To: design team
Subject: kick-off, indexing dividing head for horizontal and vertical use

Jobbing shops that mill flats, slots and bolt circles in small batches spend too long setting angles. We want a hand-operated dividing head for them, used on milling, drilling and grinding machines with its spindle either horizontal or upright. We plan 1,000 a year at a works cost of no more than 900 euros.

What it must do:
- Divide into 2, 3, 4, 6, 8, 12 and 24, with one hand movement to the next division and no counting.
- Hold each position within 1 arcminute.
- Carry 50 kg of chuck and work, centred 100 mm ahead of the horizontal nose and up to 5 N m out of balance, without the work running ahead of the operator.
- Hold 60 N m of cutting torque without loading the indexing parts.
- Need no more than 100 N by hand to index the heaviest work, and 150 N to secure it for the cut.

What it must fit:
- Centre height 125 ± 0.05 mm, to match the customers' tailstocks.
- An ISO 702-1 A2-3 nose and a Morse 4 socket, with 20 mm bar passing right through.
- Tables with 18 mm T-slots and M16 bolts. Upright, it may be held with ordinary clamping straps.

Limits:
- 240 mm long along the spindle, which is also its height when upright.
- 400 mm wide and 400 mm high above the table with the spindle horizontal, including every handle through its full movement.
- 55 kg. Shops lift it with a hoist.
- 25 mm of finger room wherever a hand grips near a fixed surface, as ISO 13854 asks, in both positions.

It works among chips and coolant, gets oil from a pressure can once a shift, and has no power supply. The spindle never turns faster than 30 rpm. Processes and suppliers are open.

The designer's answer:

**Seven divisions, one wheel**

Every division on the list goes into 24, so one wheel with 24 places covers them all. The usual 40:1 worm would need 1 2/3 crank turns for each step of 24, which means counting, and a worm set costs more than a notched disc. I choose the direct wheel, on both the no-counting rule and the 900 euros.

An arcminute at 54 mm radius is only 0.016 mm. If the pawl that drives the wheel also located it, 0.1 mm of wear would shift the work by 6 arcminutes. So driving and locating are separate jobs. A sprung plunger with a wedge tip enters the notch and alone sets the angle. The wheel is 112 mm across, with notches 7 mm wide at the rim and flanks at 7.5° a side, so the wedge takes out the play. Wheel and plunger are hardened and ground, and the plunger is fitted to its own bore with 0.005 mm of play.

A lever at the back swings a carrier on the spindle's tail. In about the first 14° of the back stroke, a cam on the carrier lifts the plunger 5.5 mm; the wedge stands 4.5 mm deep, so it clears the rim by 1 mm. A drive pawl then clicks back over the notches while a second, identical pawl holds the wheel. On the forward stroke the drive pawl brings the wheel round and the cam lets the wedge fall in.

The lever's travel sets the division. A movable stop pin has five seats, for strokes of 18, 33, 48, 63 and 93°: the step plus 3°, so that the pawl always drops in. Steps of 120° and 180° would need a far longer swing, so I let them take two strokes.

**What the hand feels**

The plunger spring gives 114 N at rest. With friction of 0.15 at flank and bore, the wedge turns the wheel with 114 / (0.13 + 0.15 + 0.15) x 54 mm = 14 N m. I estimate up to 25 N m to turn a fully loaded spindle, so the spring alone can't seat it. The drive pawl therefore pushes the wheel right home, and the lever is set 0.2 mm short of a fixed pin that backs the pawl up under a hard blow.

The knob runs at 250 mm radius. At 217 mm, with a brake of 3.8 N m on the spindle, I estimate 100 N with balanced work; 5 N m of unbalance adds 5 / 0.217 = 23 N, and some 125 N in all misses the target. A knob at 259 mm, the most that the 400 mm height allows, would still need about 105 N, and would sweep about 408 mm, past the width limit. At 250 mm the same brake takes 125 x 217 / 250 = 109 N, and the knob sweeps about 394 mm. The last 9 N come off the brake: a softer spring eases it from 3.8 to 1.4 N m, which leaves 109 - 2.4 / 0.25 = 99 N. Work of 50 kg adds 12.7 N m in the bearing, as worked out below, so 5 N m still can't run ahead. Lighter work adds less: below 50 x (5 - 1.4) / 12.7 = 14 kg it needs a counterweight at 5 N m.

At 99 N the pawl pushes with 99 x 250 / 54 = 460 N. The wheel sits on a 1:5 taper; 150 N m on its M45 nut pulls about 18 kN, which holds some 270 N m by friction. A key only sets its angle.

Out-of-balance work mustn't run ahead. A bronze pad presses on the spindle with 19 N/mm x 8 mm = 150 N. At friction 0.12, pad and bearing reaction give 2 x 0.12 x 150 x 39.4 mm = 1.4 N m. The load's own 500 N hangs 135 mm ahead of the 60 mm bearing, so it presses on the rear end with 500 x 135 / 60 = 1125 N and on the front end with 1625 N. That adds 0.12 x (1625 N x 41 mm + 1125 N x 35 mm) = 12.7 N m.

**A bearing that can also be clamped**

Two taper roller bearings for a 70 mm journal are each about 110 mm across and 25 mm wide. They would use 50 of the 60 mm of bearing length and leave no room to clamp the journal. At under 30 rpm a plain bearing in the cast iron is enough, and cheaper: 50 kg presses its front edge with about 2 MPa at 0.13 m/s, light for oiled iron. Its front is a 1:4 cone, 82 mm at the large end, followed by the 70 mm journal. The spindle's collar bears on a hardened spacer, ground so that the cone just seats; an adjusting nut behind takes out the end play. After wear, the spacer is reground.

Slitting the housing to clamp the spindle would squeeze the bore out of round and let coolant in. Instead, two bronze shoes in one 25 mm vertical bore are drawn together beside the journal by an M10 screw. With 150 N at 59 mm the screw pulls about 4 kN. The shoes wedge in at about 20°, so with friction at journal and bore each presses with 4 / (sin 20° + 2 x 0.15 x cos 20°) = 6.4 kN: 2 x 0.15 x 6.4 kN x 35 mm = 67 N m. The journal's far side, pressed against its bore, adds to that. A third of a turn back frees the spindle: the retained screw pushes the lower shoe off and a spring lifts the upper one.

**One body, two ways up**

A swivelling cradle would give both positions, but a 20 mm iron base plate of 230 x 165 mm alone weighs 5.5 kg, more than I have to spare, and adds a casting. So one housing gets two standing faces: the base, with keys and open bolt slots on the T-slot's line, and the back, with side pockets for straps. The spindle ends 5 mm short of the back face. The lever is cranked forward, which puts its knob 27 mm off the table when the head stands upright.

The housing is a cored box with side walls of 23 mm, ribs to the bearing boss, and threads on top for lifting eyes. The block is 8.7 litres; room and bores take about 3.7, leaving 36 kg. Spindle, cover, faceplate and the rest add about 14 kg.

**Making 1,000 a year**

The housing is sand cast in grey iron, stress relieved, machined and ground; its core needs draft, fillets and machining stock. The draft isn't in the model yet. The faceplate is cast too. The spindle is forged in C45, because its 124 mm collar would waste most of a bar. The index wheel is turned in 16MnCr5, its notches milled, then case hardened and ground, so the notch roots are rounded. Lever and rear cover are cut from S235 plate by laser, which saves two patterns and serves the cost limit; the lever then needs an easy bend radius. Pawls and cam are milled in C45 and hardened where they rub. Pins, cap, shoes and clamp screw are turned. Lock nut, shoulder screws, T-nut, knobs, oilers and O-rings are bought.

Assembly starts with oilers, plugs and the lower shoe, which can't pass once the spindle is in. The holding pawl follows, then spacer, felt ring and spindle from the front. From the back come thrust washer, adjusting nut, wheel and lock nut. The brake and plunger go in from the sides. The carrier, built up aside with cam and drive pawl, slides on; gasket, cover, stops and lever close the back. Spring, upper shoe, clamp screw and lever go in from the top, and faceplate, keys and data plate finish it.

**Against the brief**

- Divisions: all seven are there. One movement, taken as one swing of the lever back and forward, is met for 4 to 24 and missed for 3 and 2, which take two strokes. One stroke would sweep the lever through about 455 mm even for 3, so I ask the buyer: will two strokes do for these? If not, a drive that turns the wheel further than the lever has to be worked out.
- One arcminute: to be tested; I expect about 40 arcseconds.
- Centre height: 125 mm nominal; the 0.05 mm is to be tested on finished heads.
- Nose, socket, slots and bolts: met, with the A2-3 taper of 53.975 mm, the Morse 4 socket of 31.267 mm and 18 mm slots for M16. The rear slot is only 20 mm deep, since at 24 mm the bolt's nut couldn't turn past the cover. Bar of 20 mm: met, with a 26 mm bore. Straps: met, as each side pocket takes one 40 mm wide and 20 mm thick.
- 50 kg: met on strength. Behind the collar, 500 N x 132 mm on an 82 mm section gives about 1 MPa, where C45 yields near 300, and the chuck screws see under 1 kN each, where an M10 of class 8.8 bears over 30.
- No running ahead at 5 N m: to be tested, with 1.4 + 12.7 = 14.1 N m of friction expected at 50 kg. More unbalance needs a counterweight, and so does 5 N m on less than 14 kg. I ask the buyer whether that will do; if not, a brake that can be set as high as 5 N m for light work is needed.
- 60 N m of cutting torque at 150 N by hand: 67 N m estimated at the shoes alone, to be tested.
- 100 N to index: to be tested. I estimate 99 N at full unbalance, which leaves almost nothing in hand. If it proves more, the spindle needs a longer bearing, with lower end loads.
- Length: met, 213 mm of 240. Width and height with the lever swinging: met, about 394 and 391 mm of 400.
- Mass: met, 36 + 14 = 50 kg of 55. Hoist: met, as DIN 580 rates the two M12 eyes at 240 kg each, up to 45°.
- Finger room of 25 mm: met, with 27 mm under the index knob when upright and 32 mm under the clamp knob. Between the two knobs it's about 50 mm, when the 93° stroke passes the loosened clamp lever. With the knob at 217 mm it would be only about 22 mm, which can pinch a finger.
- Chips, coolant and the oiling interval: to be tested.
- Works cost: not costed. That has to be done, against the 900 euros, before release.

Some weak spots stay open. Spindle and plunger are ground to their own housing, so spares need fitting, which the buyer has to agree to. The lever doesn't come home by itself, so it needs a catch that shows when it's there. Behind the strap pockets the wall thins to 6 mm, so straps must bear on the ledge and not push sideways; a thicker wall has to be worked out.

The model that follows has no single stroke for 3 and 2. I won't release it until it is costed, tests have settled the friction and the buyer has answered.

design.py (build123d, millimetres) builds the pieces and their assembly, and ends with product, the parts list, where each made piece names the folder of its shop programs. Its other words: bodies: what moves as one, the first standing still; joins: how the copies of a body hold; joints: a tree, each at 0 in the pose drawn; after: joints that move first; holds_by: the pair that keeps a setting, or hand, or load; stops: copies that meet at the end of a range; couples: gears, screws, belts and cables; followers: pushed along until they touch; springs: their two ends; order: each copy with the way it comes from, and how far; show: about six seconds of the product at work; stands: false if it is held, hung or bolted down; mounted: what a wall, door or bench holds; comes_out: pulls right out; carries: the load of its use; yearly: how many are made in a year; spec: the ratings, loads, sizes and flows of such a product; turn: leaves its place by turning. Part 1 of 2:

FILE: design.py
"""Vertical/horizontal lever indexing head: 24 notches, 125 mm centre height."""
from math import acos, asin, atan, cos, degrees, radians, sin, tan

from build123d import *


# Housing: x across, y from the front face to the back, z from the base
CENTRE = 125
WIDTH, HEIGHT, DEPTH = 230, 240, 137
TOP_CHAMFER, EDGE = 9, 1.5
FOOT_LENGTH, FOOT_HEIGHT = 48, 22
BACK, BACK_HEIGHT = 165, 135  # the face that it stands on with the spindle upright
T_SLOT = 18  # table slot 18 for M16 bolts
FRONT_BOLT_Y = -31
REAR_BOLT_Y, SEAT_WIDTH, SEAT_Y = 154, 52, 134
STRAP_Y, STRAP_Z, STRAP_LENGTH, STRAP_WIDTH, STRAP_DEPTH = 130, 99, 64, 24, 10
ROOM, ROOM_RADIUS, ROOM_FILLET = 184, 16, 5  # cored room
WALL_Y, RIB_Y, BOSS_Y, ROOM_Y, COVER_Y = 22, 60, 62, 104, 120
BOSS_D, MOUTH_D, RECESS_D = 108, 172, 198
RIBS = [(-68, -24, -56, 92), (8, 24, 0, 92), (8, 60, 78, 92), (-92, 92, -18, 18), (-28, 28, -92, 0)]  # left, right, low, high from the axis
PAD_AT, PAD_D = (6, -64), 40  # seat of the holding pawl
GUIDE_X, GUIDE_Y, GUIDE_WIDTH = 60, 98, 36  # boss round the plunger
MARK_Z, MARK_LENGTH = 219, 9  # the line that the dial is read against
GAUGE_POST, RIGHT_EYE, PLUG_M, PLUG_LENGTH = (-59, 22), (47, 52), 12, 12  # blind, plugged threads for a dial gauge's post and a DIN 580 eye
LEFT_EYE, EYE_BOSS = (-78, 88), (-66, 76, 82)  # the line between the eyes passes over the centre of mass; corner of the boss below
OILERS, OILER_D, OILER_LENGTH, OIL_WAY_D = [(16, 43), (-6, 78)], 8, 10, 7.8  # for the bearing and for the ratchet
FEED_R, FEED_D, OIL_GROOVE = 46, 5, (6, 1.5)  # a cross way leads the oil to the spacer, and a groove back along the cone
DRAIN_AT, DRAIN_M, DRAIN_PITCH, DRAIN_PLUG, DRAIN_DEPTH = (94, 35), 10, 1, 8, 42  # in the left side, at the floor of the room
PLATE_AT, PLATE_SIZE, RIVET_PITCH, RIVET_D, RIVET_LENGTH = (30, 18), (64, 20, 1), 56, 2, 5
KEY_YS, KEY_LENGTH, KEY_HEIGHT, KEY_GROOVE = (10, 112), 25, 10, 5

# Spindle: stations along y
RUN = 0.04  # running clearance on a diameter
BEARING_FIT, PLUNGER_FIT = 0.01, 0.005  # spindle and plunger are ground to suit their bores
NOSE_Y, FLANGE_Y, COLLAR_Y, GAP = -33, -22, -10, 2
NOSE_D, NOSE_ANGLE, NOSE_CHAMFER = 53.975, 7.125, 1.5  # ISO 702 short taper, size 3
NOSE_RELIEF = (NOSE_D / 2, NOSE_D / 2 + 5, 1)  # inner and outer radius, depth
MORSE_D, MORSE_TAPER, BORE_D = 31.267, 0.0519, 26  # Morse 4 socket
FLANGE_D, FLANGE_CIRCLE, FLANGE_M, FLANGE_THREAD = 92, 70.6, 10, 14  # ISO 702-1 nose A2-3
COLLAR_D = 124
CONE_D, CONE_Y, CONE_TAPER, JOURNAL_D = 82, 28, 0.25, 70
SEAT_D, SEAT_TAPER = 52, 0.2  # 1:5 taper that centres and grips the index wheel
THREAD_D, THREAD_PITCH, TAIL_D, TAIL_Y, END_Y = 45, 1.5, 40, 113, 160
RELIEF_WIDTH, RELIEF_DEPTH, THREAD_RELIEF = 2, 0.3, 3
SPACER, SPACER_GROOVES = (85, 99, 4), (4, 3, 0.5)  # bore, outside, thickness; number, width and depth of its oil grooves
WASHER = (70.1, 80, 3)
ADJUSTER, PIN_HOLES, LOCK_M, LOCK_Z = (60, 80, 9), (4, 5), 4, 5  # adjusting nut M60 x 1.5, its holes for a pin spanner and its lock screw
FELT, FELT_GROOVE = (113, 123, 5), (112, 124, 2.7)  # soft wool felt SAE F-10, oiled, squeezed 0.3 by the ground collar
DRIVE_KEY, KEY_FLOOR, KEY_CLEAR = (20, 8, 7), 20.5, 0.3  # DIN 6885; a small size, since the taper carries the torque
NUT_D, NUT_WIDTH = 65, 14
TAIL_SEAL, TAIL_SEAL_Y = (36, 2.5), 139

# Drag brake: with the bearing's own friction, a sprung pad on the cone keeps work that is up to 5 N m out of balance from running ahead of the pawl; below 14 kg such work needs a counterweight
DRAG_Y, DRAG_D, DRAG_X, DRAG_FITTED, DRAG_SCREW, DRAG_TAKE_UP = 15, 18, 60, 34, 16, 3  # set from the left side
DRAG_SPRING = {"wire": 2.5, "outer": 17, "active_coils": 7, "free_length": 42}

# Faceplate
DIAL_D, DIAL_FRONT_D, DIAL_FLAT_D = 175, 168, 124
DIAL_LAND_Y, DIAL_RIM_Y, DIAL_Y = -4, -18, -21
DIAL_CIRCLE, DIAL_ANGLE, DIAL_M, DIAL_SINK = 108, 45, 5, (9, 5.5)
TICKS, TICK_D, TICK_DEPTH, SHORT_TICK = 72, 1.5, 0.3, 6

# Index wheel, plunger and pawls: angles as seen from the front, from the plunger
NOTCHES, WHEEL_R, WHEEL_WIDTH, WHEEL_HUB = 24, 56, 18, (64, 14)
DISH, DISH_FILLET = (82, 10), 1  # room for the adjusting nut
NOTCH_WIDTH, FLANK, NOTCH_ROOT = 7, 7.5, 50
PLUNGER_Y, CAP_D = 80, 22
PLUNGER_D, PLUNGER_TIP, BLADE, PLUNGER_END, TIP_RADIUS = 18, 51.5, 9, 96, 1.5
GUIDE_SCREW_X, GROOVE_WIDTH, GROOVE_DEPTH, GROOVE_RUN = 70, 4.1, 2.5, 8
VENT = 0.5  # flat along the plunger that lets air and oil out of the spring's room
CAP_M, CAP_PITCH, CAP_HEAD, CAP_THREAD, CAP_SUNK = 20, 1.5, 4, 8, 1
SPRING_HOLE, PLUNGER_HOLE, CAP_HOLE = 11.5, 22, 7
SLOT = (2, 2)  # screwdriver slots: width, depth
PIVOT, PIVOT_D, PIVOT_M, PIVOT_LENGTH, PAWL_THICK = (59.5, 30), 8, 6, 12, 11.8
PAWL_TIP, PAWL_BACK, PAWL_KNEE, NOSE_PLAY = 52.5, 62, 7, 1.2
HEEL_ANGLE, HEEL, HEEL_TOP, SPRING_ARM = 40, 8, 14, 9
FINGER, FINGER_WIDTH = 22, 5  # rests on the spring post, so that the nose stands ready to enter a notch
POCKET_D, HEEL_POCKET, POST_POCKET = 6.2, 5, 4
POST_D, POST_OFF, POST_SHANK, POST_SUNK, PRESS = 10, 18, 8, 10, 0.02  # the shank is knurled
# The drive pawl pushes the wheel right home, against the plunger's wedge; the holding pawl stands back from its notch, with 1 degree in hand
DRIVE_AT, HOLD_AT = 60, 241
PLUNGER_SPRING = {"wire": 1.8, "outer": 11, "active_coils": 12, "free_length": 45}
PAWL_SPRING = {"wire": 0.6, "outer": 6, "active_coils": 8, "free_length": 20}

# Carrier, cover and stops
CAM_Y, CAM_THICK, CAM_R, CAM_LOW, CAM_BORE, CAM_FILLET = 83.5, 11, 57, 50.5, 76, 5.5
CAM_DIP = (-14, -2, 8, 20)  # top and foot of the lifting ramp, foot and top of the far side
LUG_R, LUG = 84, (70, 80, 110, 120)
CARRIER_FLANGE, CARRIER_CIRCLE, SPIGOT = (102, 10), 90, 3
CARRIER_D, CARRIER_JOURNAL, NUT_ROOM, FLOAT = 78, 70, 67, 0.25
ORING, ORING_Y, ORING_GROOVE = (66, 2.5), 134, 3.15
COVER_D, COVER_THICK, COVER_CIRCLE, GASKET = 197, 18, 184, (170, 0.5)
STOP_R, STOP_D, STOP_LENGTH, STOP_M, STOP_THREAD = 75, 18, 21, 8, 12
STOP_HEX, STOP_SEAT = (13, 6), (18.5, 1)  # across flats, height; diameter, depth
STOP_NUT = (15, 6, 9.6, 12)  # DIN 508 nut for a 10 T-slot: head, its height, neck, height
THROAT, HEAD_ROOM, SLOT_RUN, ENTRY_D, ENTRY_PAST = (10.5, 7.5), (16, 7), 7, 22, 18  # curved T-slot: widths, depths, and degrees past the end seats
DIVISIONS, OVERTRAVEL = (24, 12, 8, 6, 4), 3  # one seat each; 3 and 2 take two strokes
HOME_GAP = 0.2  # between lever and fixed pin once the wheel is home

# Index lever
LEVER_ANGLE, LEVER_Y, LEVER_WIDTH, LEVER_THICK = 44, 145, 20, 12
LEVER_BORE, LEVER_CIRCLE, LEVER_FILLET = 42, 56, 15
CRANK_AT, CRANK, CRANK_RADIUS, CRANK_LENGTH = 188, 28, 20, 43
LEVER_TAPER, LEVER_TIP = 32, 13
BIG_KNOB, SMALL_KNOB, KNOB_M, KNOB_THREAD = (32, 29, 14.5), (25, 22.5, 11), 8, 13  # DIN 319: diameter, height, depth of thread

# Spindle clamp: two shoes drawn together beside the journal
CLAMP_AT = (-43, 42)
SHOE_D, SHOE_LENGTH, SHOE_GAP, SHOE_HOLE, SHOE_DROP = 25, 30, 14, 10.5, 1
SHOE_POCKET = (14.5, 5)
SHOE_SPRING = {"wire": 1.6, "outer": 14, "active_coils": 7, "free_length": 38}  # parts the shoes
CLAMP_M, CLAMP_PITCH, CLAMP_THREAD, CLAMP_STUB, CLAMP_HEX, CLAMP_NUT = 10, 1.5, 34, 72, 12, 10
HEX_FLATS, HEX_CORNERS, HEX_LENGTH = CLAMP_HEX - 0.08, 13.2, 12
CLAMP_SEAL, SEAL_Z = (21, 2.5), 234  # O-ring that keeps coolant off the journal
RETAINER_Z, RETAINER_M, RETAINER_LENGTH, RETAINER_DOG, RETAINER_X = 224, 8, 16, 4, -69  # dog screw, put in from the left side
NECK_D, NECK = 18, (-3, 4)  # its groove lets the clamp screw float, but rise only a little
HUB_D, HUB_HEIGHT, HUB_Z, HUB_SEAT = 30, 22, 253, 22
STEM_D, STEM_LENGTH, STEM_ANGLE = 12, 57, 28  # length from the middle of the ball
STEM_THREAD, STEM_RELIEF = 10, 2

BREAK = 0.4  # chamfer on the cut edges that a hand meets: drawn where it is turned, left to the chamfer mill elsewhere
M6_CLEAR, M6_SINK = 6.6, (11, 6.5)
PITCH = {5: 0.8, 6: 1, 8: 1.25, 10: 1.5, 12: 1.75}
TAP_DRILL = {4: 3.3, 5: 4.2, 6: 5, 8: 6.8, 10: 8.5, 12: 10.2, CAP_M: 18.5}
SOCKET_HEAD = {5: (8.5, 4), 6: (10, 5), 8: (13, 6)}  # ISO 4762: head, key
LOW = (Align.CENTER, Align.CENTER, Align.MIN)
HIGH = (Align.CENTER, Align.CENTER, Align.MAX)


def polar(radius, angle):
    return radius * cos(radians(angle)), radius * sin(radians(angle))


def bolt_circle(diameter, count, start=0):
    return [polar(diameter / 2, start + 360 * k / count) for k in range(count)]


def on_axis(y, angle=0):
    """On the spindle's axis at y, with z toward the front."""
    return Pos(0, y, CENTRE) * Rot(90, 0, 0) * Rot(0, 0, angle)


def section(points):
    """Half section (radius, z) of a turned piece."""
    return Plane.XZ * Face(Wire.make_polygon(points))


def rounded(points):
    """Outline through (x, y) or (x, y, corner radius)."""
    face = Face(Wire.make_polygon([p[:2] for p in points]))
    for x, y, radius in (p for p in points if len(p) == 3):
        face = face.fillet_2d(radius, [face.vertices().sort_by_distance((x, y, 0))[0]])
    return face


def drilled(d, depth, mouth=None, mouth_depth=0):
    """Blind hole down from z = 0 with the drill's point; its mouth is tapped or reamed."""
    top = [(mouth / 2, 0), (mouth / 2, -mouth_depth), (d / 2, -mouth_depth)] if mouth else [(d / 2, 0)]
    return Solid.revolve(section([(0, 0), *top, (d / 2, -depth), (0, -depth - 0.3 * d)]), 360, Axis.Z)


def tapped(m, depth):
    return drilled(TAP_DRILL[m], depth + 3, m, depth)


def flank(radius):
    """Half the width of a notch, and of the plunger's wedge."""
    return NOTCH_WIDTH / 2 - (WHEEL_R - radius) * tan(radians(FLANK))


def heel(out, back):
    """A point of the pawl's heel, from its pivot."""
    return tuple(Vector(out, back).rotate(Axis.Z, HEEL_ANGLE))[:2]


def pawl_seats(angle):
    """Pivot and spring post of the pawl that works in the notch at this angle."""
    return [tuple((Vector(PIVOT) + Vector(p)).rotate(Axis.Z, angle))[:2] for p in ((0, 0), heel(SPRING_ARM, POST_OFF))]


WHEEL_Y = BOSS_Y + WASHER[2]
TAPER_Y = WHEEL_Y + DISH[1]
NUT_Y = WHEEL_Y + WHEEL_WIDTH + WHEEL_HUB[1]
DRIVE_KEY_Y = (TAPER_Y + NUT_Y - 1) / 2
KEYWAY_R = KEY_FLOOR + DRIVE_KEY[2] + KEY_CLEAR
CONE_END_D = CONE_D - CONE_TAPER * (CONE_Y - GAP)
CARRIER_Y = CAM_Y + CAM_THICK
COVER_FRONT = COVER_Y + GASKET[1]
CAP_X = WIDTH / 2 - CAP_SUNK - CAP_HEAD
SPRING_X = PLUNGER_END - PLUNGER_HOLE
GROOVE_X = GUIDE_SCREW_X + 1 - GROOVE_RUN / 2
PLUNGER_FITTED = CAP_X - CAP_THREAD + CAP_HOLE - SPRING_X
PAWL_FITTED = POST_OFF - POST_D / 2 + POST_POCKET - HEEL + HEEL_POCKET
STROKE = 360 / DIVISIONS[-1] + OVERTRAVEL
STOP_SIDE = degrees(asin((LEVER_WIDTH + STOP_D) / 2 / STOP_R))
HOME_PIN = polar(STOP_R, LEVER_ANGLE - STOP_SIDE - degrees(HOME_GAP / STOP_R))
STOP_ANGLES = [LEVER_ANGLE + 360 / n + OVERTRAVEL + STOP_SIDE for n in DIVISIONS]
STOP_SEATS = [HOME_PIN, *(polar(STOP_R, angle) for angle in STOP_ANGLES)]
SLOT_ENDS = (STOP_ANGLES[0] - SLOT_RUN, STOP_ANGLES[-1] + ENTRY_PAST)
SHOE_FITTED = SHOE_GAP + 2 * SHOE_POCKET[1]
SHOE_Z = CENTRE - SHOE_GAP / 2 - SHOE_LENGTH
SCREW_Z = CENTRE + SHOE_GAP / 2 + SHOE_LENGTH
CLAMP_BORE = HEIGHT - SHOE_Z + SHOE_DROP
PLUGS = [GAUGE_POST, RIGHT_EYE, LEFT_EYE]
FEED_ANGLE, FEED_DEPTH = degrees(acos(OILERS[0][0] / FEED_R)), OILERS[0][1] - GAP - FEED_D / 2
DRAG_THREAD = WIDTH / 2 - DRAG_X - DRAG_FITTED + DRAG_TAKE_UP
RIVETS = [(PLATE_AT[0] + side * RIVET_PITCH / 2, PLATE_AT[1]) for side in (-1, 1)]
OIL_WAYS = (HEIGHT - CENTRE - JOURNAL_D / 2 + 8.5, HEIGHT - CENTRE - ROOM / 2 + 2)
CRANK_AXIS = Axis((CRANK_AT, 0, LEVER_THICK + CRANK_RADIUS), (0, -1, 0))
LEVER_END = Plane((CRANK_AT + CRANK_LENGTH, 0, LEVER_THICK / 2), x_dir=(0, 1, 0), z_dir=(1, 0, 0))
LEVER_END = Pos(CRANK_AXIS.position) * Rot(0, -CRANK, 0) * Pos(-CRANK_AXIS.position) * LEVER_END.location
SLANT = Rot(0, 90 - STEM_ANGLE, 0)


def on_left(y, z, x=-WIDTH / 2):
    """On the left side, with z outward."""
    return Location((x, y, z), (0, -90, 0))


def bore_r(y):
    return (CONE_D - CONE_TAPER * (y - GAP)) / 2


def oil_path():
    """(radius, y) of the cutter that grooves the spacer's seat and the cone."""
    width, depth = OIL_GROOVE
    return [(FEED_R, GAP + depth), *((bore_r(y) + depth - width / 2, y) for y in (GAP + depth, CONE_Y))]


def make_room(stock=0):
    """The cored room of the housing, between its ribs and bosses."""
    with BuildPart() as room:
        with BuildSketch(on_axis(WALL_Y)) as pockets:
            RectangleRounded(ROOM, ROOM, ROOM_RADIUS)
            Circle(BOSS_D / 2, mode=Mode.SUBTRACT)
            for left, right, low, high in RIBS:
                with Locations(((left + right) / 2, (low + high) / 2)):
                    Rectangle(right - left, high - low, mode=Mode.SUBTRACT)
            fillet(pockets.vertices().filter_by(lambda v: min(abs(v.X), abs(v.Y)) < ROOM / 2 - ROOM_RADIUS - 1), ROOM_FILLET + 1)
        extrude(amount=WALL_Y - RIB_Y)
        fillet(room.edges().group_by(Axis.Y)[0], ROOM_FILLET)
        with BuildSketch(on_axis(RIB_Y)):
            RectangleRounded(ROOM, ROOM, ROOM_RADIUS)
        extrude(amount=RIB_Y - ROOM_Y)
        fillet(room.edges().group_by(Axis.Y)[-1], ROOM_FILLET)
        with BuildSketch(on_axis(RIB_Y)):
            Circle(BOSS_D / 2 - 2)
            with Locations(PAD_AT):
                Circle(PAD_D / 2)
        extrude(amount=RIB_Y - BOSS_Y - stock, mode=Mode.SUBTRACT)
        with BuildSketch(on_axis(RIB_Y)):
            with Locations((GUIDE_X, 0)):
                RectangleRounded(ROOM / 2, GUIDE_WIDTH, ROOM_FILLET, align=(Align.MIN, Align.CENTER))
        extrude(amount=RIB_Y - GUIDE_Y, mode=Mode.SUBTRACT)
        with BuildSketch(on_axis(EYE_BOSS[1])):
            with Locations(EYE_BOSS[::2]):
                RectangleRounded(PAD_D, PAD_D, ROOM_FILLET, align=(Align.MAX, Align.MIN))
        extrude(amount=EYE_BOSS[1] - ROOM_Y, mode=Mode.SUBTRACT)
    return room.part


def make_housing():
    with BuildPart() as housing:
        with BuildSketch(Plane.YZ):
            Polygon((-FOOT_LENGTH, 0), (BACK, 0), (BACK, BACK_HEIGHT), (DEPTH, BACK_HEIGHT), (DEPTH, HEIGHT), (0, HEIGHT),
                    (0, FOOT_HEIGHT), (-FOOT_LENGTH, FOOT_HEIGHT), align=None)
        extrude(amount=WIDTH / 2, both=True)
        chamfer(housing.edges().filter_by(lambda e: abs(e.center().X) > 1 and 1 < e.center().Z < HEIGHT - 1), EDGE)
        with Locations(*[Location((side * WIDTH / 2, DEPTH / 2, HEIGHT), (0, 45, 0)) for side in (-1, 1)]):
            Box(TOP_CHAMFER * 2**0.5, BACK, TOP_CHAMFER * 2**0.5, mode=Mode.SUBTRACT)
        add(make_room(), mode=Mode.SUBTRACT)
        # spindle seats, felt groove and the recess of the cover
        bore = [(0, 0), (SPACER[1] / 2 + 0.25, 0), (SPACER[1] / 2 + 0.25, GAP), (CONE_D / 2, GAP), (CONE_END_D / 2, CONE_Y), (JOURNAL_D / 2, CONE_Y),
                (JOURNAL_D / 2, ROOM_Y - 1), (MOUTH_D / 2, ROOM_Y - 1), (MOUTH_D / 2, COVER_Y), (RECESS_D / 2, COVER_Y), (RECESS_D / 2, BACK), (0, BACK)]
        revolve(on_axis(0) * section([(r, -y) for r, y in bore]), Axis((0, 0, CENTRE), (0, 1, 0)), mode=Mode.SUBTRACT)
        with BuildSketch(on_axis(0)):
            Circle(FELT_GROOVE[1] / 2)
            Circle(FELT_GROOVE[0] / 2, mode=Mode.SUBTRACT)
        extrude(amount=-FELT_GROOVE[2], mode=Mode.SUBTRACT)
        with BuildSketch(Plane.XZ):
            with Locations((0, MARK_Z)):
                SlotCenterToCenter(MARK_LENGTH, TICK_D, rotation=90)
        extrude(amount=-TICK_DEPTH, mode=Mode.SUBTRACT)
        # bolt slots, seat of the rear nut, key groove and strap pockets
        with BuildSketch(Plane.XZ.offset(-SEAT_Y)):
            with Locations((0, FOOT_HEIGHT)):
                RectangleRounded(SEAT_WIDTH, SEAT_WIDTH, T_SLOT / 2 + 1, align=(Align.CENTER, Align.MIN))
        extrude(amount=SEAT_Y - BACK, mode=Mode.SUBTRACT)
        with BuildSketch():
            SlotCenterPoint((0, -FOOT_LENGTH), (0, FRONT_BOLT_Y), T_SLOT)
            SlotCenterPoint((0, BACK), (0, REAR_BOLT_Y), T_SLOT)
        extrude(amount=FOOT_HEIGHT, mode=Mode.SUBTRACT)
        Box(T_SLOT, 2 * BACK, KEY_GROOVE, align=LOW, mode=Mode.SUBTRACT)
        for side in (-1, 1):
            with BuildSketch(Plane.YZ.offset(side * WIDTH / 2)):
                with Locations((STRAP_Y, STRAP_Z)):
                    SlotOverall(STRAP_LENGTH, STRAP_WIDTH, rotation=90)
            extrude(amount=-side * STRAP_DEPTH, mode=Mode.SUBTRACT)
        with Locations(*[Location((0, y, KEY_GROOVE), (180, 0, 0)) for y in KEY_YS]):
            add(tapped(6, 14), mode=Mode.SUBTRACT)
        # plunger bore
        with Locations(Location((WIDTH / 2, PLUNGER_Y, CENTRE), (0, 90, 0))):
            for d, depth in ((CAP_D + 0.5, CAP_SUNK + CAP_HEAD), (CAP_M, CAP_SUNK + CAP_HEAD + CAP_THREAD + 3),
                             (TAP_DRILL[CAP_M], WIDTH / 2 - PLUNGER_END), (PLUNGER_D, WIDTH / 2 - GUIDE_X)):
                Cylinder(d / 2, depth, align=HIGH, mode=Mode.SUBTRACT)
        with Locations(on_axis(PLUNGER_Y) * Pos(GUIDE_SCREW_X, 0)):
            Cylinder(3, GUIDE_Y - PLUNGER_Y, align=HIGH, mode=Mode.SUBTRACT)
        # left side: drag brake, retainer of the clamp screw and drain
        with Locations(on_left(DRAG_Y, CENTRE)):
            for d, depth in ((CAP_M, DRAG_THREAD), (TAP_DRILL[CAP_M], DRAG_THREAD + 3), (DRAG_D, (WIDTH - JOURNAL_D) / 2)):
                Cylinder(d / 2, depth, align=HIGH, mode=Mode.SUBTRACT)
        with Locations(on_left(CLAMP_AT[1], RETAINER_Z)):
            Cylinder(RETAINER_M / 2 + 0.5, WIDTH / 2 + RETAINER_X, align=HIGH, mode=Mode.SUBTRACT)
            Cylinder(RETAINER_M / 2, WIDTH / 2 + CLAMP_AT[0], align=HIGH, mode=Mode.SUBTRACT)
        add(on_left(*DRAIN_AT) * drilled(DRAIN_M - DRAIN_PITCH, DRAIN_DEPTH, DRAIN_M, DRAIN_PLUG + 3), mode=Mode.SUBTRACT)
        # oil for the spacer and the cone
        feed, (outer, lip, end) = on_axis(0, FEED_ANGLE), [Vector(r, 0, -y) for r, y in oil_path()]
        add(feed * Pos(FEED_R, 0, -GAP) * drilled(FEED_D, FEED_DEPTH), mode=Mode.SUBTRACT)
        with BuildSketch(feed * Pos((outer + lip) / 2)):
            SlotCenterToCenter(outer.X - lip.X, OIL_GROOVE[0])
        extrude(amount=OIL_GROOVE[1], mode=Mode.SUBTRACT)
        add(feed * Solid.extrude(Face(Wire.make_circle(OIL_GROOVE[0] / 2, Plane(lip))), end - lip), mode=Mode.SUBTRACT)
        # holding pawl and cover
        pivot, post = [on_axis(BOSS_Y) * Pos(p) * Rot(180, 0, 0) for p in pawl_seats(HOLD_AT)]
        add(pivot * tapped(PIVOT_M, 14), mode=Mode.SUBTRACT)
        add(post * drilled(POST_SHANK - 0.2, POST_SUNK + 2, POST_SHANK, POST_SUNK + 1), mode=Mode.SUBTRACT)
        with Locations(*[on_axis(COVER_Y) * Pos(p) for p in bolt_circle(COVER_CIRCLE, 4, 45)]):
            Cylinder(3, COVER_Y - ROOM_Y + 1, align=LOW, mode=Mode.SUBTRACT)
        # top face
        with Locations((*CLAMP_AT, HEIGHT)):
            Cylinder(SHOE_D / 2, CLAMP_BORE - 1, align=HIGH, mode=Mode.SUBTRACT)
            Cylinder(SHOE_D / 2 - 0.25, CLAMP_BORE, align=HIGH, mode=Mode.SUBTRACT)
            Cone(SHOE_D / 2, SHOE_D / 2 + 1, 1, align=HIGH, mode=Mode.SUBTRACT)
        with Locations(*[(*p, HEIGHT) for p in PLUGS]):
            add(tapped(PLUG_M, 22), mode=Mode.SUBTRACT)
        for p, depth in zip(OILERS, OIL_WAYS):
            with Locations((*p, HEIGHT)):
                Cylinder(OILER_D / 2, OILER_LENGTH, align=HIGH, mode=Mode.SUBTRACT)
                Cylinder(OIL_WAY_D / 2, depth, align=HIGH, mode=Mode.SUBTRACT)
        with Locations(*[(*p, HEIGHT) for p in RIVETS]):
            add(drilled(RIVET_D, RIVET_LENGTH + 1), mode=Mode.SUBTRACT)
    return housing.part


def nose_r(y):
    return NOSE_D / 2 + (y - FLANGE_Y) * tan(radians(NOSE_ANGLE))


def cone_r(y):
    return bore_r(y) - BEARING_FIT / 2


def seat_r(y):
    return (SEAT_D - SEAT_TAPER * (y - TAPER_Y)) / 2


def morse_r(y):
    return (MORSE_D - MORSE_TAPER * (y - NOSE_Y)) / 2


JOURNAL_R, ADJUSTER_R, TAIL_R = (JOURNAL_D - BEARING_FIT) / 2, ADJUSTER[0] / 2, (TAIL_D - RUN) / 2
MORSE_Y = NOSE_Y + (MORSE_D - BORE_D) / MORSE_TAPER
STEPS = [(-GAP, cone_r(0), RELIEF_WIDTH), (CONE_Y - 1, JOURNAL_R, RELIEF_WIDTH), (WHEEL_Y - 0.5, ADJUSTER_R - 0.8, THREAD_RELIEF),
         (TAPER_Y - 0.5, seat_r(TAPER_Y + 1), RELIEF_WIDTH), (NUT_Y - 1, THREAD_D / 2 - 0.8, THREAD_RELIEF),
         (TAIL_Y, TAIL_R, RELIEF_WIDTH)]  # shoulder, radius behind it, width of its relief


def make_spindle():
    shoulders = [y for y, _, _ in STEPS]
    outline = [(morse_r(NOSE_Y + BREAK), NOSE_Y + BREAK), (MORSE_D / 2 + BREAK, NOSE_Y),
               (nose_r(NOSE_Y) - NOSE_CHAMFER, NOSE_Y), (nose_r(NOSE_Y + NOSE_CHAMFER), NOSE_Y + NOSE_CHAMFER),
               (NOSE_D / 2, FLANGE_Y), (FLANGE_D / 2 - 0.5, FLANGE_Y), ((FLANGE_D - RUN) / 2, FLANGE_Y + 0.5), ((FLANGE_D - RUN) / 2, COLLAR_Y),
               (COLLAR_D / 2 - BREAK, COLLAR_Y), (COLLAR_D / 2, COLLAR_Y + BREAK), (COLLAR_D / 2, -GAP - BREAK), (COLLAR_D / 2 - BREAK, -GAP),
               (cone_r(-GAP), -GAP), (cone_r(shoulders[1]), shoulders[1]), (JOURNAL_R, shoulders[1]),
               (JOURNAL_R, shoulders[2] - BREAK), (JOURNAL_R - BREAK, shoulders[2]), (ADJUSTER_R, shoulders[2]), (ADJUSTER_R, shoulders[3] - 1),
               (ADJUSTER_R - 1, shoulders[3]), *((seat_r(y), y) for y in shoulders[3:5]),
               (THREAD_D / 2, shoulders[4]), (THREAD_D / 2, TAIL_Y - 1), (THREAD_D / 2 - 1, TAIL_Y), (TAIL_R, TAIL_Y),
               (TAIL_R, END_Y - 1), (TAIL_R - 1, END_Y), (BORE_D / 2 + BREAK, END_Y), (BORE_D / 2, END_Y - BREAK), (BORE_D / 2, MORSE_Y)]
    with BuildPart() as spindle:
        revolve(section([(r, -y) for r, y in outline]), Axis.Z)
        for y, r, width in STEPS:
            with BuildSketch(Plane.XY.offset(-y)):
                Circle(r + 1)
                Circle(r - RELIEF_DEPTH, mode=Mode.SUBTRACT)
            extrude(amount=-width, mode=Mode.SUBTRACT)
        with BuildSketch(Plane.XY.offset(-TAIL_SEAL_Y)):
            Circle(TAIL_D / 2)
            Circle(TAIL_SEAL[0] / 2, mode=Mode.SUBTRACT)
        extrude(amount=ORING_GROOVE / 2, both=True, mode=Mode.SUBTRACT)
        with BuildSketch(Plane.XY.offset(-FLANGE_Y)):
            Circle(NOSE_RELIEF[1])
            Circle(NOSE_RELIEF[0], mode=Mode.SUBTRACT)
        extrude(amount=-NOSE_RELIEF[2], mode=Mode.SUBTRACT)
        with Locations(*[(*p, -FLANGE_Y) for p in bolt_circle(FLANGE_CIRCLE, 3, DIAL_ANGLE + 60)]):
            add(tapped(FLANGE_M, FLANGE_THREAD), mode=Mode.SUBTRACT)
        with Locations(*[(*p, GAP) for p in bolt_circle(DIAL_CIRCLE, 3, DIAL_ANGLE)]):
            Cylinder(DIAL_M / 2, -COLLAR_Y - GAP, align=LOW, mode=Mode.SUBTRACT)
        with BuildSketch(Plane.XZ.offset(-KEY_FLOOR)):
            with Locations((0, -DRIVE_KEY_Y)):
                SlotOverall(*DRIVE_KEY[:2], rotation=90)
        extrude(amount=-DRIVE_KEY[2], mode=Mode.SUBTRACT)
    return spindle.part


def tick_path(k):
    """Ends (radius, z) of the engraver's path along the rim; every third tick is a long one."""
    slope = (DIAL_D - DIAL_FRONT_D) / 2 / (DIAL_LAND_Y - DIAL_RIM_Y)
    top = -DIAL_RIM_Y + 1 if k % 3 == 0 else SHORT_TICK - DIAL_LAND_Y
    return [(DIAL_D / 2 - (z + DIAL_LAND_Y) * slope + TICK_D / 2 - TICK_DEPTH, z) for z in (top, GAP)]


def make_faceplate():
    outline = [(FLANGE_D / 2, COLLAR_Y), (COLLAR_D / 2 + 0.5, COLLAR_Y), (COLLAR_D / 2 + 0.5, -GAP - BREAK), (COLLAR_D / 2 + 0.5 + BREAK, -GAP),
               (DIAL_D / 2 - BREAK, -GAP), (DIAL_D / 2, -GAP - BREAK), (DIAL_D / 2, DIAL_LAND_Y),
               (DIAL_FRONT_D / 2, DIAL_RIM_Y), (DIAL_FLAT_D / 2, DIAL_Y), (FLANGE_D / 2 + 0.5, DIAL_Y), (FLANGE_D / 2, DIAL_Y + 0.5)]
    with BuildPart() as plate:
        revolve(section([(r, -y) for r, y in outline]), Axis.Z)
        with Locations(*[(*p, -DIAL_Y) for p in bolt_circle(DIAL_CIRCLE, 3, DIAL_ANGLE)]):
            CounterBoreHole(DIAL_M / 2 + 0.25, DIAL_SINK[0] / 2, DIAL_SINK[1])
        with Locations(*[(*p, -DIAL_Y) for p in bolt_circle(DIAL_CIRCLE, 3, DIAL_ANGLE + 60)]):
            Hole(DIAL_M / 2)  # jacking threads
        ticks = []
        for k in range(TICKS):
            top, foot = [Vector(*polar(r, 360 * k / TICKS), z) for r, z in tick_path(k)]
            cutter = Face(Wire.make_circle(TICK_D / 2, Plane(top)))
            ticks += [Solid.extrude(cutter, foot - top), Solid.extrude(cutter, (0, 0, 2))]
        add(ticks, mode=Mode.SUBTRACT)
    return plate.part


def make_ring(bore, outside, thickness):
    with BuildPart() as ring:
        Cylinder(outside / 2, thickness, align=LOW)
        Hole(bore / 2)
    return ring.part


def make_thrust_spacer():
    """Ground to suit when it is fitted, and again after wear, so that the cone just seats."""
    count, width, depth = SPACER_GROOVES
    with BuildPart() as spacer:
        add(make_ring(*SPACER))
        with Locations((0, 0, SPACER[2])), PolarLocations(SPACER[1] / 2, count):
            Box(SPACER[1] / 2, width, depth, align=HIGH, mode=Mode.SUBTRACT)
    return spacer.part


def make_thrust_washer():
    return make_ring(*WASHER)


def make_felt_ring():
    return make_ring(*FELT)


LOCK_SCREW = Location((ADJUSTER[1] / 2, 0, LOCK_Z), (0, 90, 0))
PIN_PLACES = bolt_circle(sum(ADJUSTER[:2]) / 2, 4, 45)


def make_adjusting_nut():
    """Its face on z = 0 runs on the thrust washer, and takes the end play out of the bearing."""
    with BuildPart() as nut:
        add(make_ring(*ADJUSTER))
        with Locations(*[(*p, ADJUSTER[2]) for p in PIN_PLACES]):
            add(drilled(*PIN_HOLES), mode=Mode.SUBTRACT)
        with Locations(LOCK_SCREW):
            Cylinder(LOCK_M / 2, ADJUSTER_R, align=HIGH, mode=Mode.SUBTRACT)
    return nut.part


PAD_SLOPE = degrees(atan(CONE_TAPER / 2))


def make_drag_pad():
    """Along z, measured from the spindle's axis; its hollow lies on the cone."""
    with BuildPart() as pad:
        with BuildSketch(Plane.XY.offset(DRAG_X)):
            Circle((DRAG_D - RUN) / 2)
        extrude(amount=JOURNAL_R - DRAG_X)
        chamfer(pad.edges().sort_by(Axis.Z)[-1], 0.5)
        with Locations(Pos(0, 0, cone_r(DRAG_Y)) * Rot(-PAD_SLOPE, 0, 0) * Pos(0, 0, -cone_r(DRAG_Y)) * Rot(90, 0, 0)):
            Cylinder(cone_r(DRAG_Y), 2 * DRAG_D, mode=Mode.SUBTRACT)
    return pad.part


def make_index_wheel():
    with BuildPart() as wheel:
        with BuildSketch():
            Circle(WHEEL_R)
            with BuildSketch(mode=Mode.PRIVATE) as notch:
                with BuildLine():
                    Polyline(*[(r, side * flank(r)) for r, side in ((NOTCH_ROOT, 1), (WHEEL_R + 1, 1), (WHEEL_R + 1, -1), (NOTCH_ROOT, -1))])
                    TangentArc((NOTCH_ROOT, flank(NOTCH_ROOT)), (NOTCH_ROOT, -flank(NOTCH_ROOT)), tangent=polar(-1, FLANK))
                make_face()
            with PolarLocations(0, NOTCHES):
                add(notch.sketch, mode=Mode.SUBTRACT)
        extrude(amount=WHEEL_WIDTH)
        Cylinder(WHEEL_HUB[0] / 2, WHEEL_HUB[1], align=HIGH)
        with Locations((0, 0, WHEEL_WIDTH)):
            Cylinder(DISH[0] / 2, DISH[1], align=HIGH, mode=Mode.SUBTRACT)
        fillet(wheel.edges(Select.LAST).sort_by(Axis.Z)[0], DISH_FILLET)
        with Locations((0, 0, -WHEEL_HUB[1])):
            Cone(seat_r(NUT_Y), seat_r(TAPER_Y), NUT_Y - TAPER_Y, align=LOW, mode=Mode.SUBTRACT)
        Box(DRIVE_KEY[1], KEYWAY_R, 3 * WHEEL_WIDTH, align=(Align.CENTER, Align.MIN, Align.CENTER), mode=Mode.SUBTRACT)
    return wheel.part


def wedge_outline():
    root = PLUNGER_TIP + BLADE
    side = [(PLUNGER_END, PLUNGER_D), (root, PLUNGER_D), (root, flank(root), BLADE / 2), (PLUNGER_TIP, flank(PLUNGER_TIP), TIP_RADIUS)]
    return rounded(side + [(x, -y, *radius) for x, y, *radius in reversed(side)])


def make_plunger():
    """Along x, measured from the spindle's axis."""
    with BuildPart() as plunger:
        with BuildSketch(Plane.YZ.offset(PLUNGER_TIP)):
            Circle((PLUNGER_D - PLUNGER_FIT) / 2)
        extrude(amount=PLUNGER_END - PLUNGER_TIP)
        extrude(wedge_outline(), PLUNGER_D, both=True, mode=Mode.INTERSECT)
        with BuildSketch(Plane.YZ.offset(PLUNGER_END)):
            Circle(SPRING_HOLE / 2)
        extrude(amount=-PLUNGER_HOLE, mode=Mode.SUBTRACT)
        with BuildSketch(Plane.XY.offset(-PLUNGER_D / 2)):
            with Locations((GROOVE_X, 0)):
                SlotCenterToCenter(GROOVE_RUN, GROOVE_WIDTH)
        extrude(amount=GROOVE_DEPTH, mode=Mode.SUBTRACT)
        split(bisect_by=Plane.XY.offset(VENT - PLUNGER_D / 2))
    return plunger.part


def screw_section(head_d, head, m, pitch, length):
    """Turned screw with a thread relief; the head stands on z = 0."""
    root = m / 2 - 0.7 * pitch
    return section([(0, head), (head_d / 2 - 0.5, head), (head_d / 2, head - 0.5), (head_d / 2, 0), (root, 0), (root, -2.5), (m / 2, -2.5),
                    (m / 2, 1 - length), (m / 2 - 1, -length), (0, -length)])


def make_plunger_cap():
    with BuildPart() as cap:
        revolve(screw_section(CAP_D, CAP_HEAD, CAP_M, CAP_PITCH, CAP_THREAD), Axis.Z)
        with Locations((0, 0, CAP_HEAD)):
            Box(CAP_D, *SLOT, align=HIGH, mode=Mode.SUBTRACT)
        with Locations((0, 0, -CAP_THREAD)):
            Cylinder(SPRING_HOLE / 2, CAP_HOLE, align=LOW, mode=Mode.SUBTRACT)
    return cap.part


def make_stop_pin():
    """Tightened to 20 N m; its shoulder sits in a seat of the cover, and one turn lifts it out."""
    with BuildPart() as pin:
        revolve(screw_section(STOP_D, STOP_LENGTH, STOP_M, PITCH[STOP_M], STOP_THREAD), Axis.Z)
        with BuildSketch(Plane.XY.offset(STOP_LENGTH)):
            Circle(STOP_D)
            RegularPolygon(STOP_HEX[0] / 2, 6, major_radius=False, mode=Mode.SUBTRACT)
        extrude(amount=-STOP_HEX[1], mode=Mode.SUBTRACT)
    return pin.part


def make_spring(wire, outer, fitted):
    return make_ring(outer - 2 * wire, outer, fitted)


def make_plunger_spring():
    return make_spring(PLUNGER_SPRING["wire"], PLUNGER_SPRING["outer"], PLUNGER_FITTED)


def make_pawl_spring():
    return make_spring(PAWL_SPRING["wire"], PAWL_SPRING["outer"], PAWL_FITTED)


def make_shoe_spring():
    return make_spring(SHOE_SPRING["wire"], SHOE_SPRING["outer"], SHOE_FITTED)


def make_drag_spring():
    return make_spring(DRAG_SPRING["wire"], DRAG_SPRING["outer"], DRAG_FITTED)


def pawl_outline():
    """The nose bears on one flank of a notch; the ramp behind it rides over the other's corner."""
    land, corner = Vector(PAWL_TIP, 0.8 - flank(PAWL_TIP)), Vector(WHEEL_R, flank(WHEEL_R) - NOSE_PLAY)
    knee = land + (corner - land) * (PAWL_KNEE - land.Y) / (corner.Y - land.Y)
    nose = [(PAWL_BACK, -flank(PAWL_BACK), 2), (PAWL_TIP, -flank(PAWL_TIP)), (land.X, land.Y), (knee.X, knee.Y, 6)]
    rest = SPRING_ARM - POST_D / 2
    tail = [(*heel(-HEEL, -HEEL), 6), (*heel(-HEEL, HEEL / 2), HEEL), (*heel(rest - FINGER_WIDTH, FINGER), 3), (*heel(rest, FINGER), 1),
            (*heel(rest, HEEL), 3.5), (*heel(HEEL_TOP, HEEL), 1), (*heel(HEEL_TOP, -2), 4)]
    return rounded([(x - PIVOT[0], y - PIVOT[1], *r) for x, y, *r in nose] + tail)


HEEL_SEAT = Rot(0, 0, HEEL_ANGLE) * Pos(SPRING_ARM, HEEL - HEEL_POCKET, PIVOT_LENGTH / 2) * Rot(-90, 0, 0)


def make_pawl():
    with BuildPart() as pawl:
        extrude(pawl_outline(), PAWL_THICK, dir=(0, 0, 1))
        Hole((PIVOT_D + 0.03) / 2)
        with Locations(HEEL_SEAT):
            Cylinder(POCKET_D / 2, HEEL, align=LOW, mode=Mode.SUBTRACT)
    return pawl.part


def make_spring_post():
    shank = (POST_SHANK + PRESS) / 2
    with BuildPart() as post:
        revolve(section([(0, PAWL_THICK), (POST_D / 2 - 0.5, PAWL_THICK), (POST_D / 2, PAWL_THICK - 0.5), (POST_D / 2, 0), (shank, 0),
                         (shank, 1 - POST_SUNK), (shank - 0.5, -POST_SUNK), (0, -POST_SUNK)]), Axis.Z)
        with Locations(Location((0, -POST_D / 2, PIVOT_LENGTH / 2), (-90, 0, 0))):
            Cylinder(POCKET_D / 2, POST_POCKET, align=LOW, mode=Mode.SUBTRACT)
    return post.part


def cam_outline():
    with BuildSketch() as cam:
        Circle(CAM_R)
        Polygon(*[polar(r, a) for r, a in zip((CAM_LOW, LUG_R, LUG_R, CAM_LOW), LUG)], align=None)
        dip = [polar(r, a) for r, a in zip((CAM_R, CAM_LOW, CAM_LOW, CAM_R), CAM_DIP)]
        Polygon(*reversed(dip), (LUG_R, 0), align=None, mode=Mode.SUBTRACT)
        fillet(cam.vertices(), CAM_FILLET)
    return cam.face()


def make_cam_plate():
    with BuildPart() as plate:
        extrude(cam_outline(), CAM_THICK, dir=(0, 0, 1))
        Hole(CAM_BORE / 2)
        pivot, post = pawl_seats(DRIVE_AT)
        with Locations(pivot, *bolt_circle(CARRIER_CIRCLE, 4, 45)):
            Hole(PIVOT_M / 2)
        with Locations(post):
            Hole(POST_SHANK / 2)
    return plate.part


def make_carrier():
    """Its bore and journal are packed with grease behind their O-rings."""
    spigot, journal, groove = CAM_BORE / 2 - RUN, (CARRIER_JOURNAL - RUN) / 2, (ORING_Y - ORING_GROOVE / 2, ORING_Y + ORING_GROOVE / 2)
    outline = [(NUT_ROOM / 2, CARRIER_Y - SPIGOT), (spigot, CARRIER_Y - SPIGOT), (spigot, CARRIER_Y), (CARRIER_FLANGE[0] / 2, CARRIER_Y),
               (CARRIER_FLANGE[0] / 2, CARRIER_Y + CARRIER_FLANGE[1]), (CARRIER_D / 2, CARRIER_Y + CARRIER_FLANGE[1]), (CARRIER_D / 2, COVER_FRONT - FLOAT),
               (journal, COVER_FRONT - FLOAT), (journal, groove[0]), (ORING[0] / 2, groove[0]), (ORING[0] / 2, groove[1]), (journal, groove[1]),
               (journal, LEVER_Y - 1), (journal - 1, LEVER_Y), (TAIL_D / 2, LEVER_Y), (TAIL_D / 2, TAIL_Y + FLOAT + 2),
               (TAIL_D / 2 + 0.8, TAIL_Y + FLOAT), (NUT_ROOM / 2, TAIL_Y + FLOAT)]
    with BuildPart() as carrier:
        revolve(section([(r, -y) for r, y in outline]), Axis.Z)
        with Locations(*[(*p, -CARRIER_Y) for p in bolt_circle(CARRIER_CIRCLE, 4, 45)]):
            Hole(M6_CLEAR / 2, CARRIER_FLANGE[1])
        with Locations(*[Location((*p, -LEVER_Y), (180, 0, 0)) for p in bolt_circle(LEVER_CIRCLE, 4, LEVER_ANGLE + 45)]):
            add(tapped(6, 15), mode=Mode.SUBTRACT)
    return carrier.part


def stop_slot(width):
    return SlotArc(CenterArc((0, 0), STOP_R, SLOT_ENDS[0], SLOT_ENDS[1] - SLOT_ENDS[0]), width).face()


def make_rear_cover():
    """Its outer face, on z = 0, has the T-slot of the movable stop, with one seat for each division."""
    throat, head_room = stop_slot(THROAT[0]), Pos(0, 0, THROAT[1]) * stop_slot(HEAD_ROOM[0])
    with BuildPart() as cover:
        add(make_ring(CARRIER_JOURNAL, COVER_D, COVER_THICK))
        chamfer(cover.edges().group_by(Axis.Z)[-1].sort_by(SortBy.RADIUS)[0], EDGE)  # lead-in for the O-ring
        with Locations(*bolt_circle(COVER_CIRCLE, 4, 45)):
            Hole(M6_CLEAR / 2)
        with Locations(HOME_PIN):
            Hole(STOP_M / 2)
        extrude(throat, THROAT[1], dir=(0, 0, 1), mode=Mode.SUBTRACT)
        extrude(head_room, HEAD_ROOM[1], dir=(0, 0, 1), mode=Mode.SUBTRACT)
        with Locations(polar(STOP_R, SLOT_ENDS[1])):
            Cylinder(ENTRY_D / 2, THROAT[1] + HEAD_ROOM[1], align=LOW, mode=Mode.SUBTRACT)
        with Locations(*STOP_SEATS):
            Cylinder(STOP_SEAT[0] / 2, STOP_SEAT[1], align=LOW, mode=Mode.SUBTRACT)
    return cover.part


def make_cover_gasket():
    with BuildPart() as gasket:
        add(make_ring(GASKET[0], COVER_D, GASKET[1]))
        with Locations(*bolt_circle(COVER_CIRCLE, 4, 45)):
            Hole(M6_CLEAR / 2)
    return gasket.part


def lever_outline(end):
    """The flat lever, out to this radius."""
    with BuildSketch() as flat:
        Circle(CARRIER_JOURNAL / 2)
        Rectangle(end, LEVER_WIDTH, align=(Align.MIN, Align.CENTER))
        fillet(flat.vertices().filter_by(lambda v: 0 < v.X < CARRIER_JOURNAL), LEVER_FILLET)
    return flat.face()


def grip_points(start):
    """The tapering end of the lever, beyond its bend."""
    side = [(start, LEVER_WIDTH / 2), (start + CRANK_LENGTH - LEVER_TAPER, LEVER_WIDTH / 2), (start + CRANK_LENGTH, LEVER_TIP / 2)]
    return [(x, -y) for x, y in side] + side[::-1]


def make_index_lever():
    """Cranked forward, so that fingers pass between knob and table when the head lies on its back."""
    with BuildPart() as lever:
        extrude(lever_outline(CRANK_AT), LEVER_THICK, dir=(0, 0, 1))
        Hole(LEVER_BORE / 2)
        with Locations(*[Location((*p, 0), (180, 0, 0)) for p in bolt_circle(LEVER_CIRCLE, 4, 45)]):
            CounterBoreHole(M6_CLEAR / 2, M6_SINK[0] / 2, M6_SINK[1])
        revolve(lever.faces().sort_by(Axis.X)[-1], CRANK_AXIS, CRANK)
        add(Solid.extrude(rounded(grip_points(CRANK_AT)), (0, 0, LEVER_THICK)).rotate(CRANK_AXIS, CRANK))
        add(LEVER_END * tapped(KNOB_M, KNOB_THREAD + 2), mode=Mode.SUBTRACT)
    return lever.part


def make_shoe(hole):
    """Its inner end lies on z = 0; the hollow fits the journal."""
    with BuildPart() as shoe:
        add(make_ring(hole, SHOE_D - RUN, SHOE_LENGTH))
        chamfer(shoe.edges().group_by(Axis.Z)[-1].sort_by(SortBy.RADIUS)[-1], EDGE)
        Cylinder(SHOE_POCKET[0] / 2, SHOE_POCKET[1], align=LOW, mode=Mode.SUBTRACT)
        with Locations(Location((-CLAMP_AT[0], 0, -SHOE_GAP / 2), (90, 0, 0))):
            Cylinder(JOURNAL_R, SHOE_D, mode=Mode.SUBTRACT)
    return shoe.part


def make_upper_shoe():
    return make_shoe(SHOE_HOLE)


def make_lower_shoe():
    return make_shoe(CLAMP_M)


HEX_Z = HUB_Z - HUB_HEIGHT / 2 - SCREW_Z
NUT_Z = HEX_Z + HUB_HEIGHT
SCREW_TOP, SCREW_R = NUT_Z + 9, SHOE_D / 2 - 0.1


def make_clamp_screw():
    """Its shoulder on z = 0 presses the upper shoe down, while its thread draws the lower one up; undone, it pushes that one off."""
    stub, top = CLAMP_M / 2, CLAMP_NUT / 2
    with BuildPart() as screw:
        revolve(section([(0, -CLAMP_STUB), (stub - 1.2, -CLAMP_STUB), (stub, 1.2 - CLAMP_STUB), (stub, 0), (SCREW_R, 0), (SCREW_R, HEX_Z), (top - 1, HEX_Z),
                         (top - 1, NUT_Z - 1), (top, NUT_Z - 1), (top, SCREW_TOP - 1), (top - 1, SCREW_TOP), (0, SCREW_TOP)]), Axis.Z)
        with BuildSketch(Plane.XY.offset(HEX_Z)):
            RegularPolygon(HEX_FLATS / 2, 6, major_radius=False)
            Circle(HEX_CORNERS / 2, mode=Mode.INTERSECT)
        extrude(amount=HEX_LENGTH)
        with BuildSketch(Plane.XY.offset(SEAL_Z - SCREW_Z)):
            Circle(SHOE_D / 2)
            Circle(CLAMP_SEAL[0] / 2, mode=Mode.SUBTRACT)
        extrude(amount=ORING_GROOVE / 2, both=True, mode=Mode.SUBTRACT)
        with BuildSketch(Plane.XY.offset(RETAINER_Z + NECK[0] - SCREW_Z)):
            Circle(SHOE_D / 2)
            Circle(NECK_D / 2, mode=Mode.SUBTRACT)
        extrude(amount=NECK[1] - NECK[0], mode=Mode.SUBTRACT)
    return screw.part


def make_clamp_lever():
    """Ball, stem and thread are turned in one, along z; the hexagon goes through the ball at a slant."""
    root, crest, end, upright = KNOB_M / 2 - 0.8, KNOB_M / 2, STEM_LENGTH + STEM_THREAD, SLANT.inverse()
    with BuildPart() as lever:
        Sphere(HUB_D / 2)
        revolve(section([(0, 0), (STEM_D / 2, 0), (STEM_D / 2, STEM_LENGTH), (root, STEM_LENGTH), (root, STEM_LENGTH + STEM_RELIEF),
                         (crest, STEM_LENGTH + STEM_RELIEF), (crest, end - 1), (crest - 1, end), (0, end)]), Axis.Z)
        with Locations(*[upright * Rot(flip, 0, 0) * Pos(0, 0, HUB_HEIGHT / 2) for flip in (0, 180)]):
            Cylinder(HUB_SEAT / 2, HUB_D, align=LOW, mode=Mode.SUBTRACT)
        with BuildSketch(upright):
            RegularPolygon(CLAMP_HEX / 2, 6, major_radius=False)
        extrude(amount=HUB_D, both=True, mode=Mode.SUBTRACT)
    return lever.part


def make_locating_key():
    """Tenon for an 18 T-slot."""
    with BuildPart() as key:
        Box(T_SLOT - 0.01, KEY_LENGTH, KEY_HEIGHT, align=HIGH)
        CounterBoreHole(M6_CLEAR / 2, M6_SINK[0] / 2, M6_SINK[1])
    return key.part


def make_data_plate():
    with BuildPart() as plate:
        with BuildSketch():
            RectangleRounded(*PLATE_SIZE[:2], 2)
            with GridLocations(RIVET_PITCH, 0, 2, 1):
                Circle(RIVET_D / 2 + 0.1, mode=Mode.SUBTRACT)
        extrude(amount=PLATE_SIZE[2])
    return plate.part


# Bought parts
def make_cap_screw(m, length, shoulder=(0, 0), head=None):
    head_d, key = head or SOCKET_HEAD[m]
    with BuildPart() as screw:
        Cylinder(m / 2, length, align=HIGH)
        if shoulder[1]:
            Cylinder(shoulder[0] / 2, shoulder[1], align=LOW)
        with Locations((0, 0, shoulder[1])):
            Cylinder(head_d / 2, 5.5 if shoulder[1] else m, align=LOW)
        chamfer(screw.edges().group_by(Axis.Z)[0] + screw.edges().group_by(Axis.Z)[-1], 0.5)
        with BuildSketch(screw.faces().sort_by(Axis.Z)[-1]):
            RegularPolygon(key / 2, 6, major_radius=False)
        extrude(amount=-0.55 * m, mode=Mode.SUBTRACT)
    return screw.part


def make_button_screw(length):
    with BuildPart() as screw:
        revolve(Plane.XZ * rounded([(0, 3.3), (2.8, 3.3, 1), (5.25, 1.3, 1), (5.25, 0), (3, 0), (3, 0.6 - length), (2.4, -length), (0, -length)]), Axis.Z)
        with BuildSketch(Plane.XY.offset(3.3)):
            RegularPolygon(2, 6, major_radius=False)
        extrude(amount=-2.1, mode=Mode.SUBTRACT)
    return screw.part


def make_stop_nut():
    head, head_height, neck, height = STOP_NUT
    with BuildPart() as nut:
        Box(head, head, head_height, align=HIGH)
        Box(neck, head, height - head_height, align=LOW)
        Hole(STOP_M / 2)
    return nut.part


def make_set_screw(m, length, dog=0):
    with BuildPart() as screw:
        Cylinder(m / 2, length - dog, align=HIGH)
        chamfer(screw.edges().group_by(Axis.Z)[0], 0.6)
        if dog:
            Cylinder(m / 3, length, align=HIGH)
        with BuildSketch():
            RegularPolygon(m / 4, 6, major_radius=False)
        extrude(amount=-0.39 * length, mode=Mode.SUBTRACT)
    return screw.part


def make_hex_nut():
    with BuildPart() as nut:
        with BuildSketch():
            RegularPolygon(8, 6, major_radius=False)
        extrude(amount=8.4)
        revolve(section([(5, 0), (8, 0), (10, 1.6), (10, 6.8), (8, 8.4), (5, 8.4)]), Axis.Z, mode=Mode.INTERSECT)
    return nut.part


def make_lock_nut():
    with BuildPart() as nut:
        add(make_ring(THREAD_D, NUT_D, NUT_WIDTH))
        chamfer(nut.edges().group_by(Axis.Z)[0].sort_by(SortBy.RADIUS)[-1], 3)
        with PolarLocations(NUT_D / 2, 3, 60):
            Box(5, 6, 3 * NUT_WIDTH, mode=Mode.SUBTRACT)
        with Locations(*[Rot(0, 0, 120 * k) * Pos(NUT_D / 2, 0, 8) * Rot(0, 90, 0) for k in range(3)]):
            Cylinder(3, 2, mode=Mode.SUBTRACT)  # locking screws
            Cylinder(1.5, 4, mode=Mode.SUBTRACT)
    return nut.part


def make_drive_key():
    with BuildPart() as key:
        with BuildSketch():
            SlotOverall(*DRIVE_KEY[:2])
        extrude(amount=DRIVE_KEY[2])
        chamfer(key.faces().sort_by(Axis.Z)[0].edges() + key.faces().sort_by(Axis.Z)[-1].edges(), 0.3)
    return key.part

def make_knob(d, height, depth):
    with BuildPart() as knob:
        with Locations((0, 0, height - d / 2)):
            Sphere(d / 2)
        split(bisect_by=Plane.XY)
        Cylinder(KNOB_M / 2, depth + 1, align=LOW, mode=Mode.SUBTRACT)
    return knob.part


def make_stud():
    with BuildPart() as stud:
        Cylinder(KNOB_M / 2, 2 * KNOB_THREAD, align=HIGH)
    return stud.part


def make_o_ring(bore, cord):
    with BuildPart() as ring:
        Torus((bore + cord) / 2, cord / 2)
    return ring.part


def make_oiler():
    with BuildPart() as oiler:
        Cylinder(OILER_D / 2, OILER_LENGTH, align=HIGH)
        Hole(OILER_D / 4, 1)
        with Locations((0, 0, -OILER_D / 3)):
            Sphere(OILER_D / 3.2)
    return oiler.part


def make_rivet():
    with BuildPart() as rivet:
        Cylinder(0.9 * RIVET_D, 0.6 * RIVET_D, align=LOW)
        fillet(rivet.edges().group_by(Axis.Z)[-1], 0.5 * RIVET_D)
        Cylinder(RIVET_D / 2, RIVET_LENGTH, align=HIGH)
    return rivet.part


STAND = Pos(0, 0, KEY_HEIGHT - KEY_GROOVE)  # the keys stand out of the base
REARWARD = Rot(180, 0, 0)
PAWLS = [on_axis(CAM_Y, DRIVE_AT) * Pos(PIVOT), on_axis(BOSS_Y, HOLD_AT) * Pos(*PIVOT, -PIVOT_LENGTH)]  # rear face of each pawl
PAWL_SEATS = [PAWLS[0], PAWLS[1] * Pos(0, 0, PIVOT_LENGTH) * Rot(0, 180, 0)]  # the face that carries it
RIGHT = Pos(0, PLUNGER_Y, CENTRE) * Rot(0, 90, 0)
LEVER = on_axis(LEVER_Y + LEVER_THICK, LEVER_ANGLE)
HUB = Pos(*CLAMP_AT, HUB_Z)
ADJUSTING = on_axis(WHEEL_Y, 90) * REARWARD
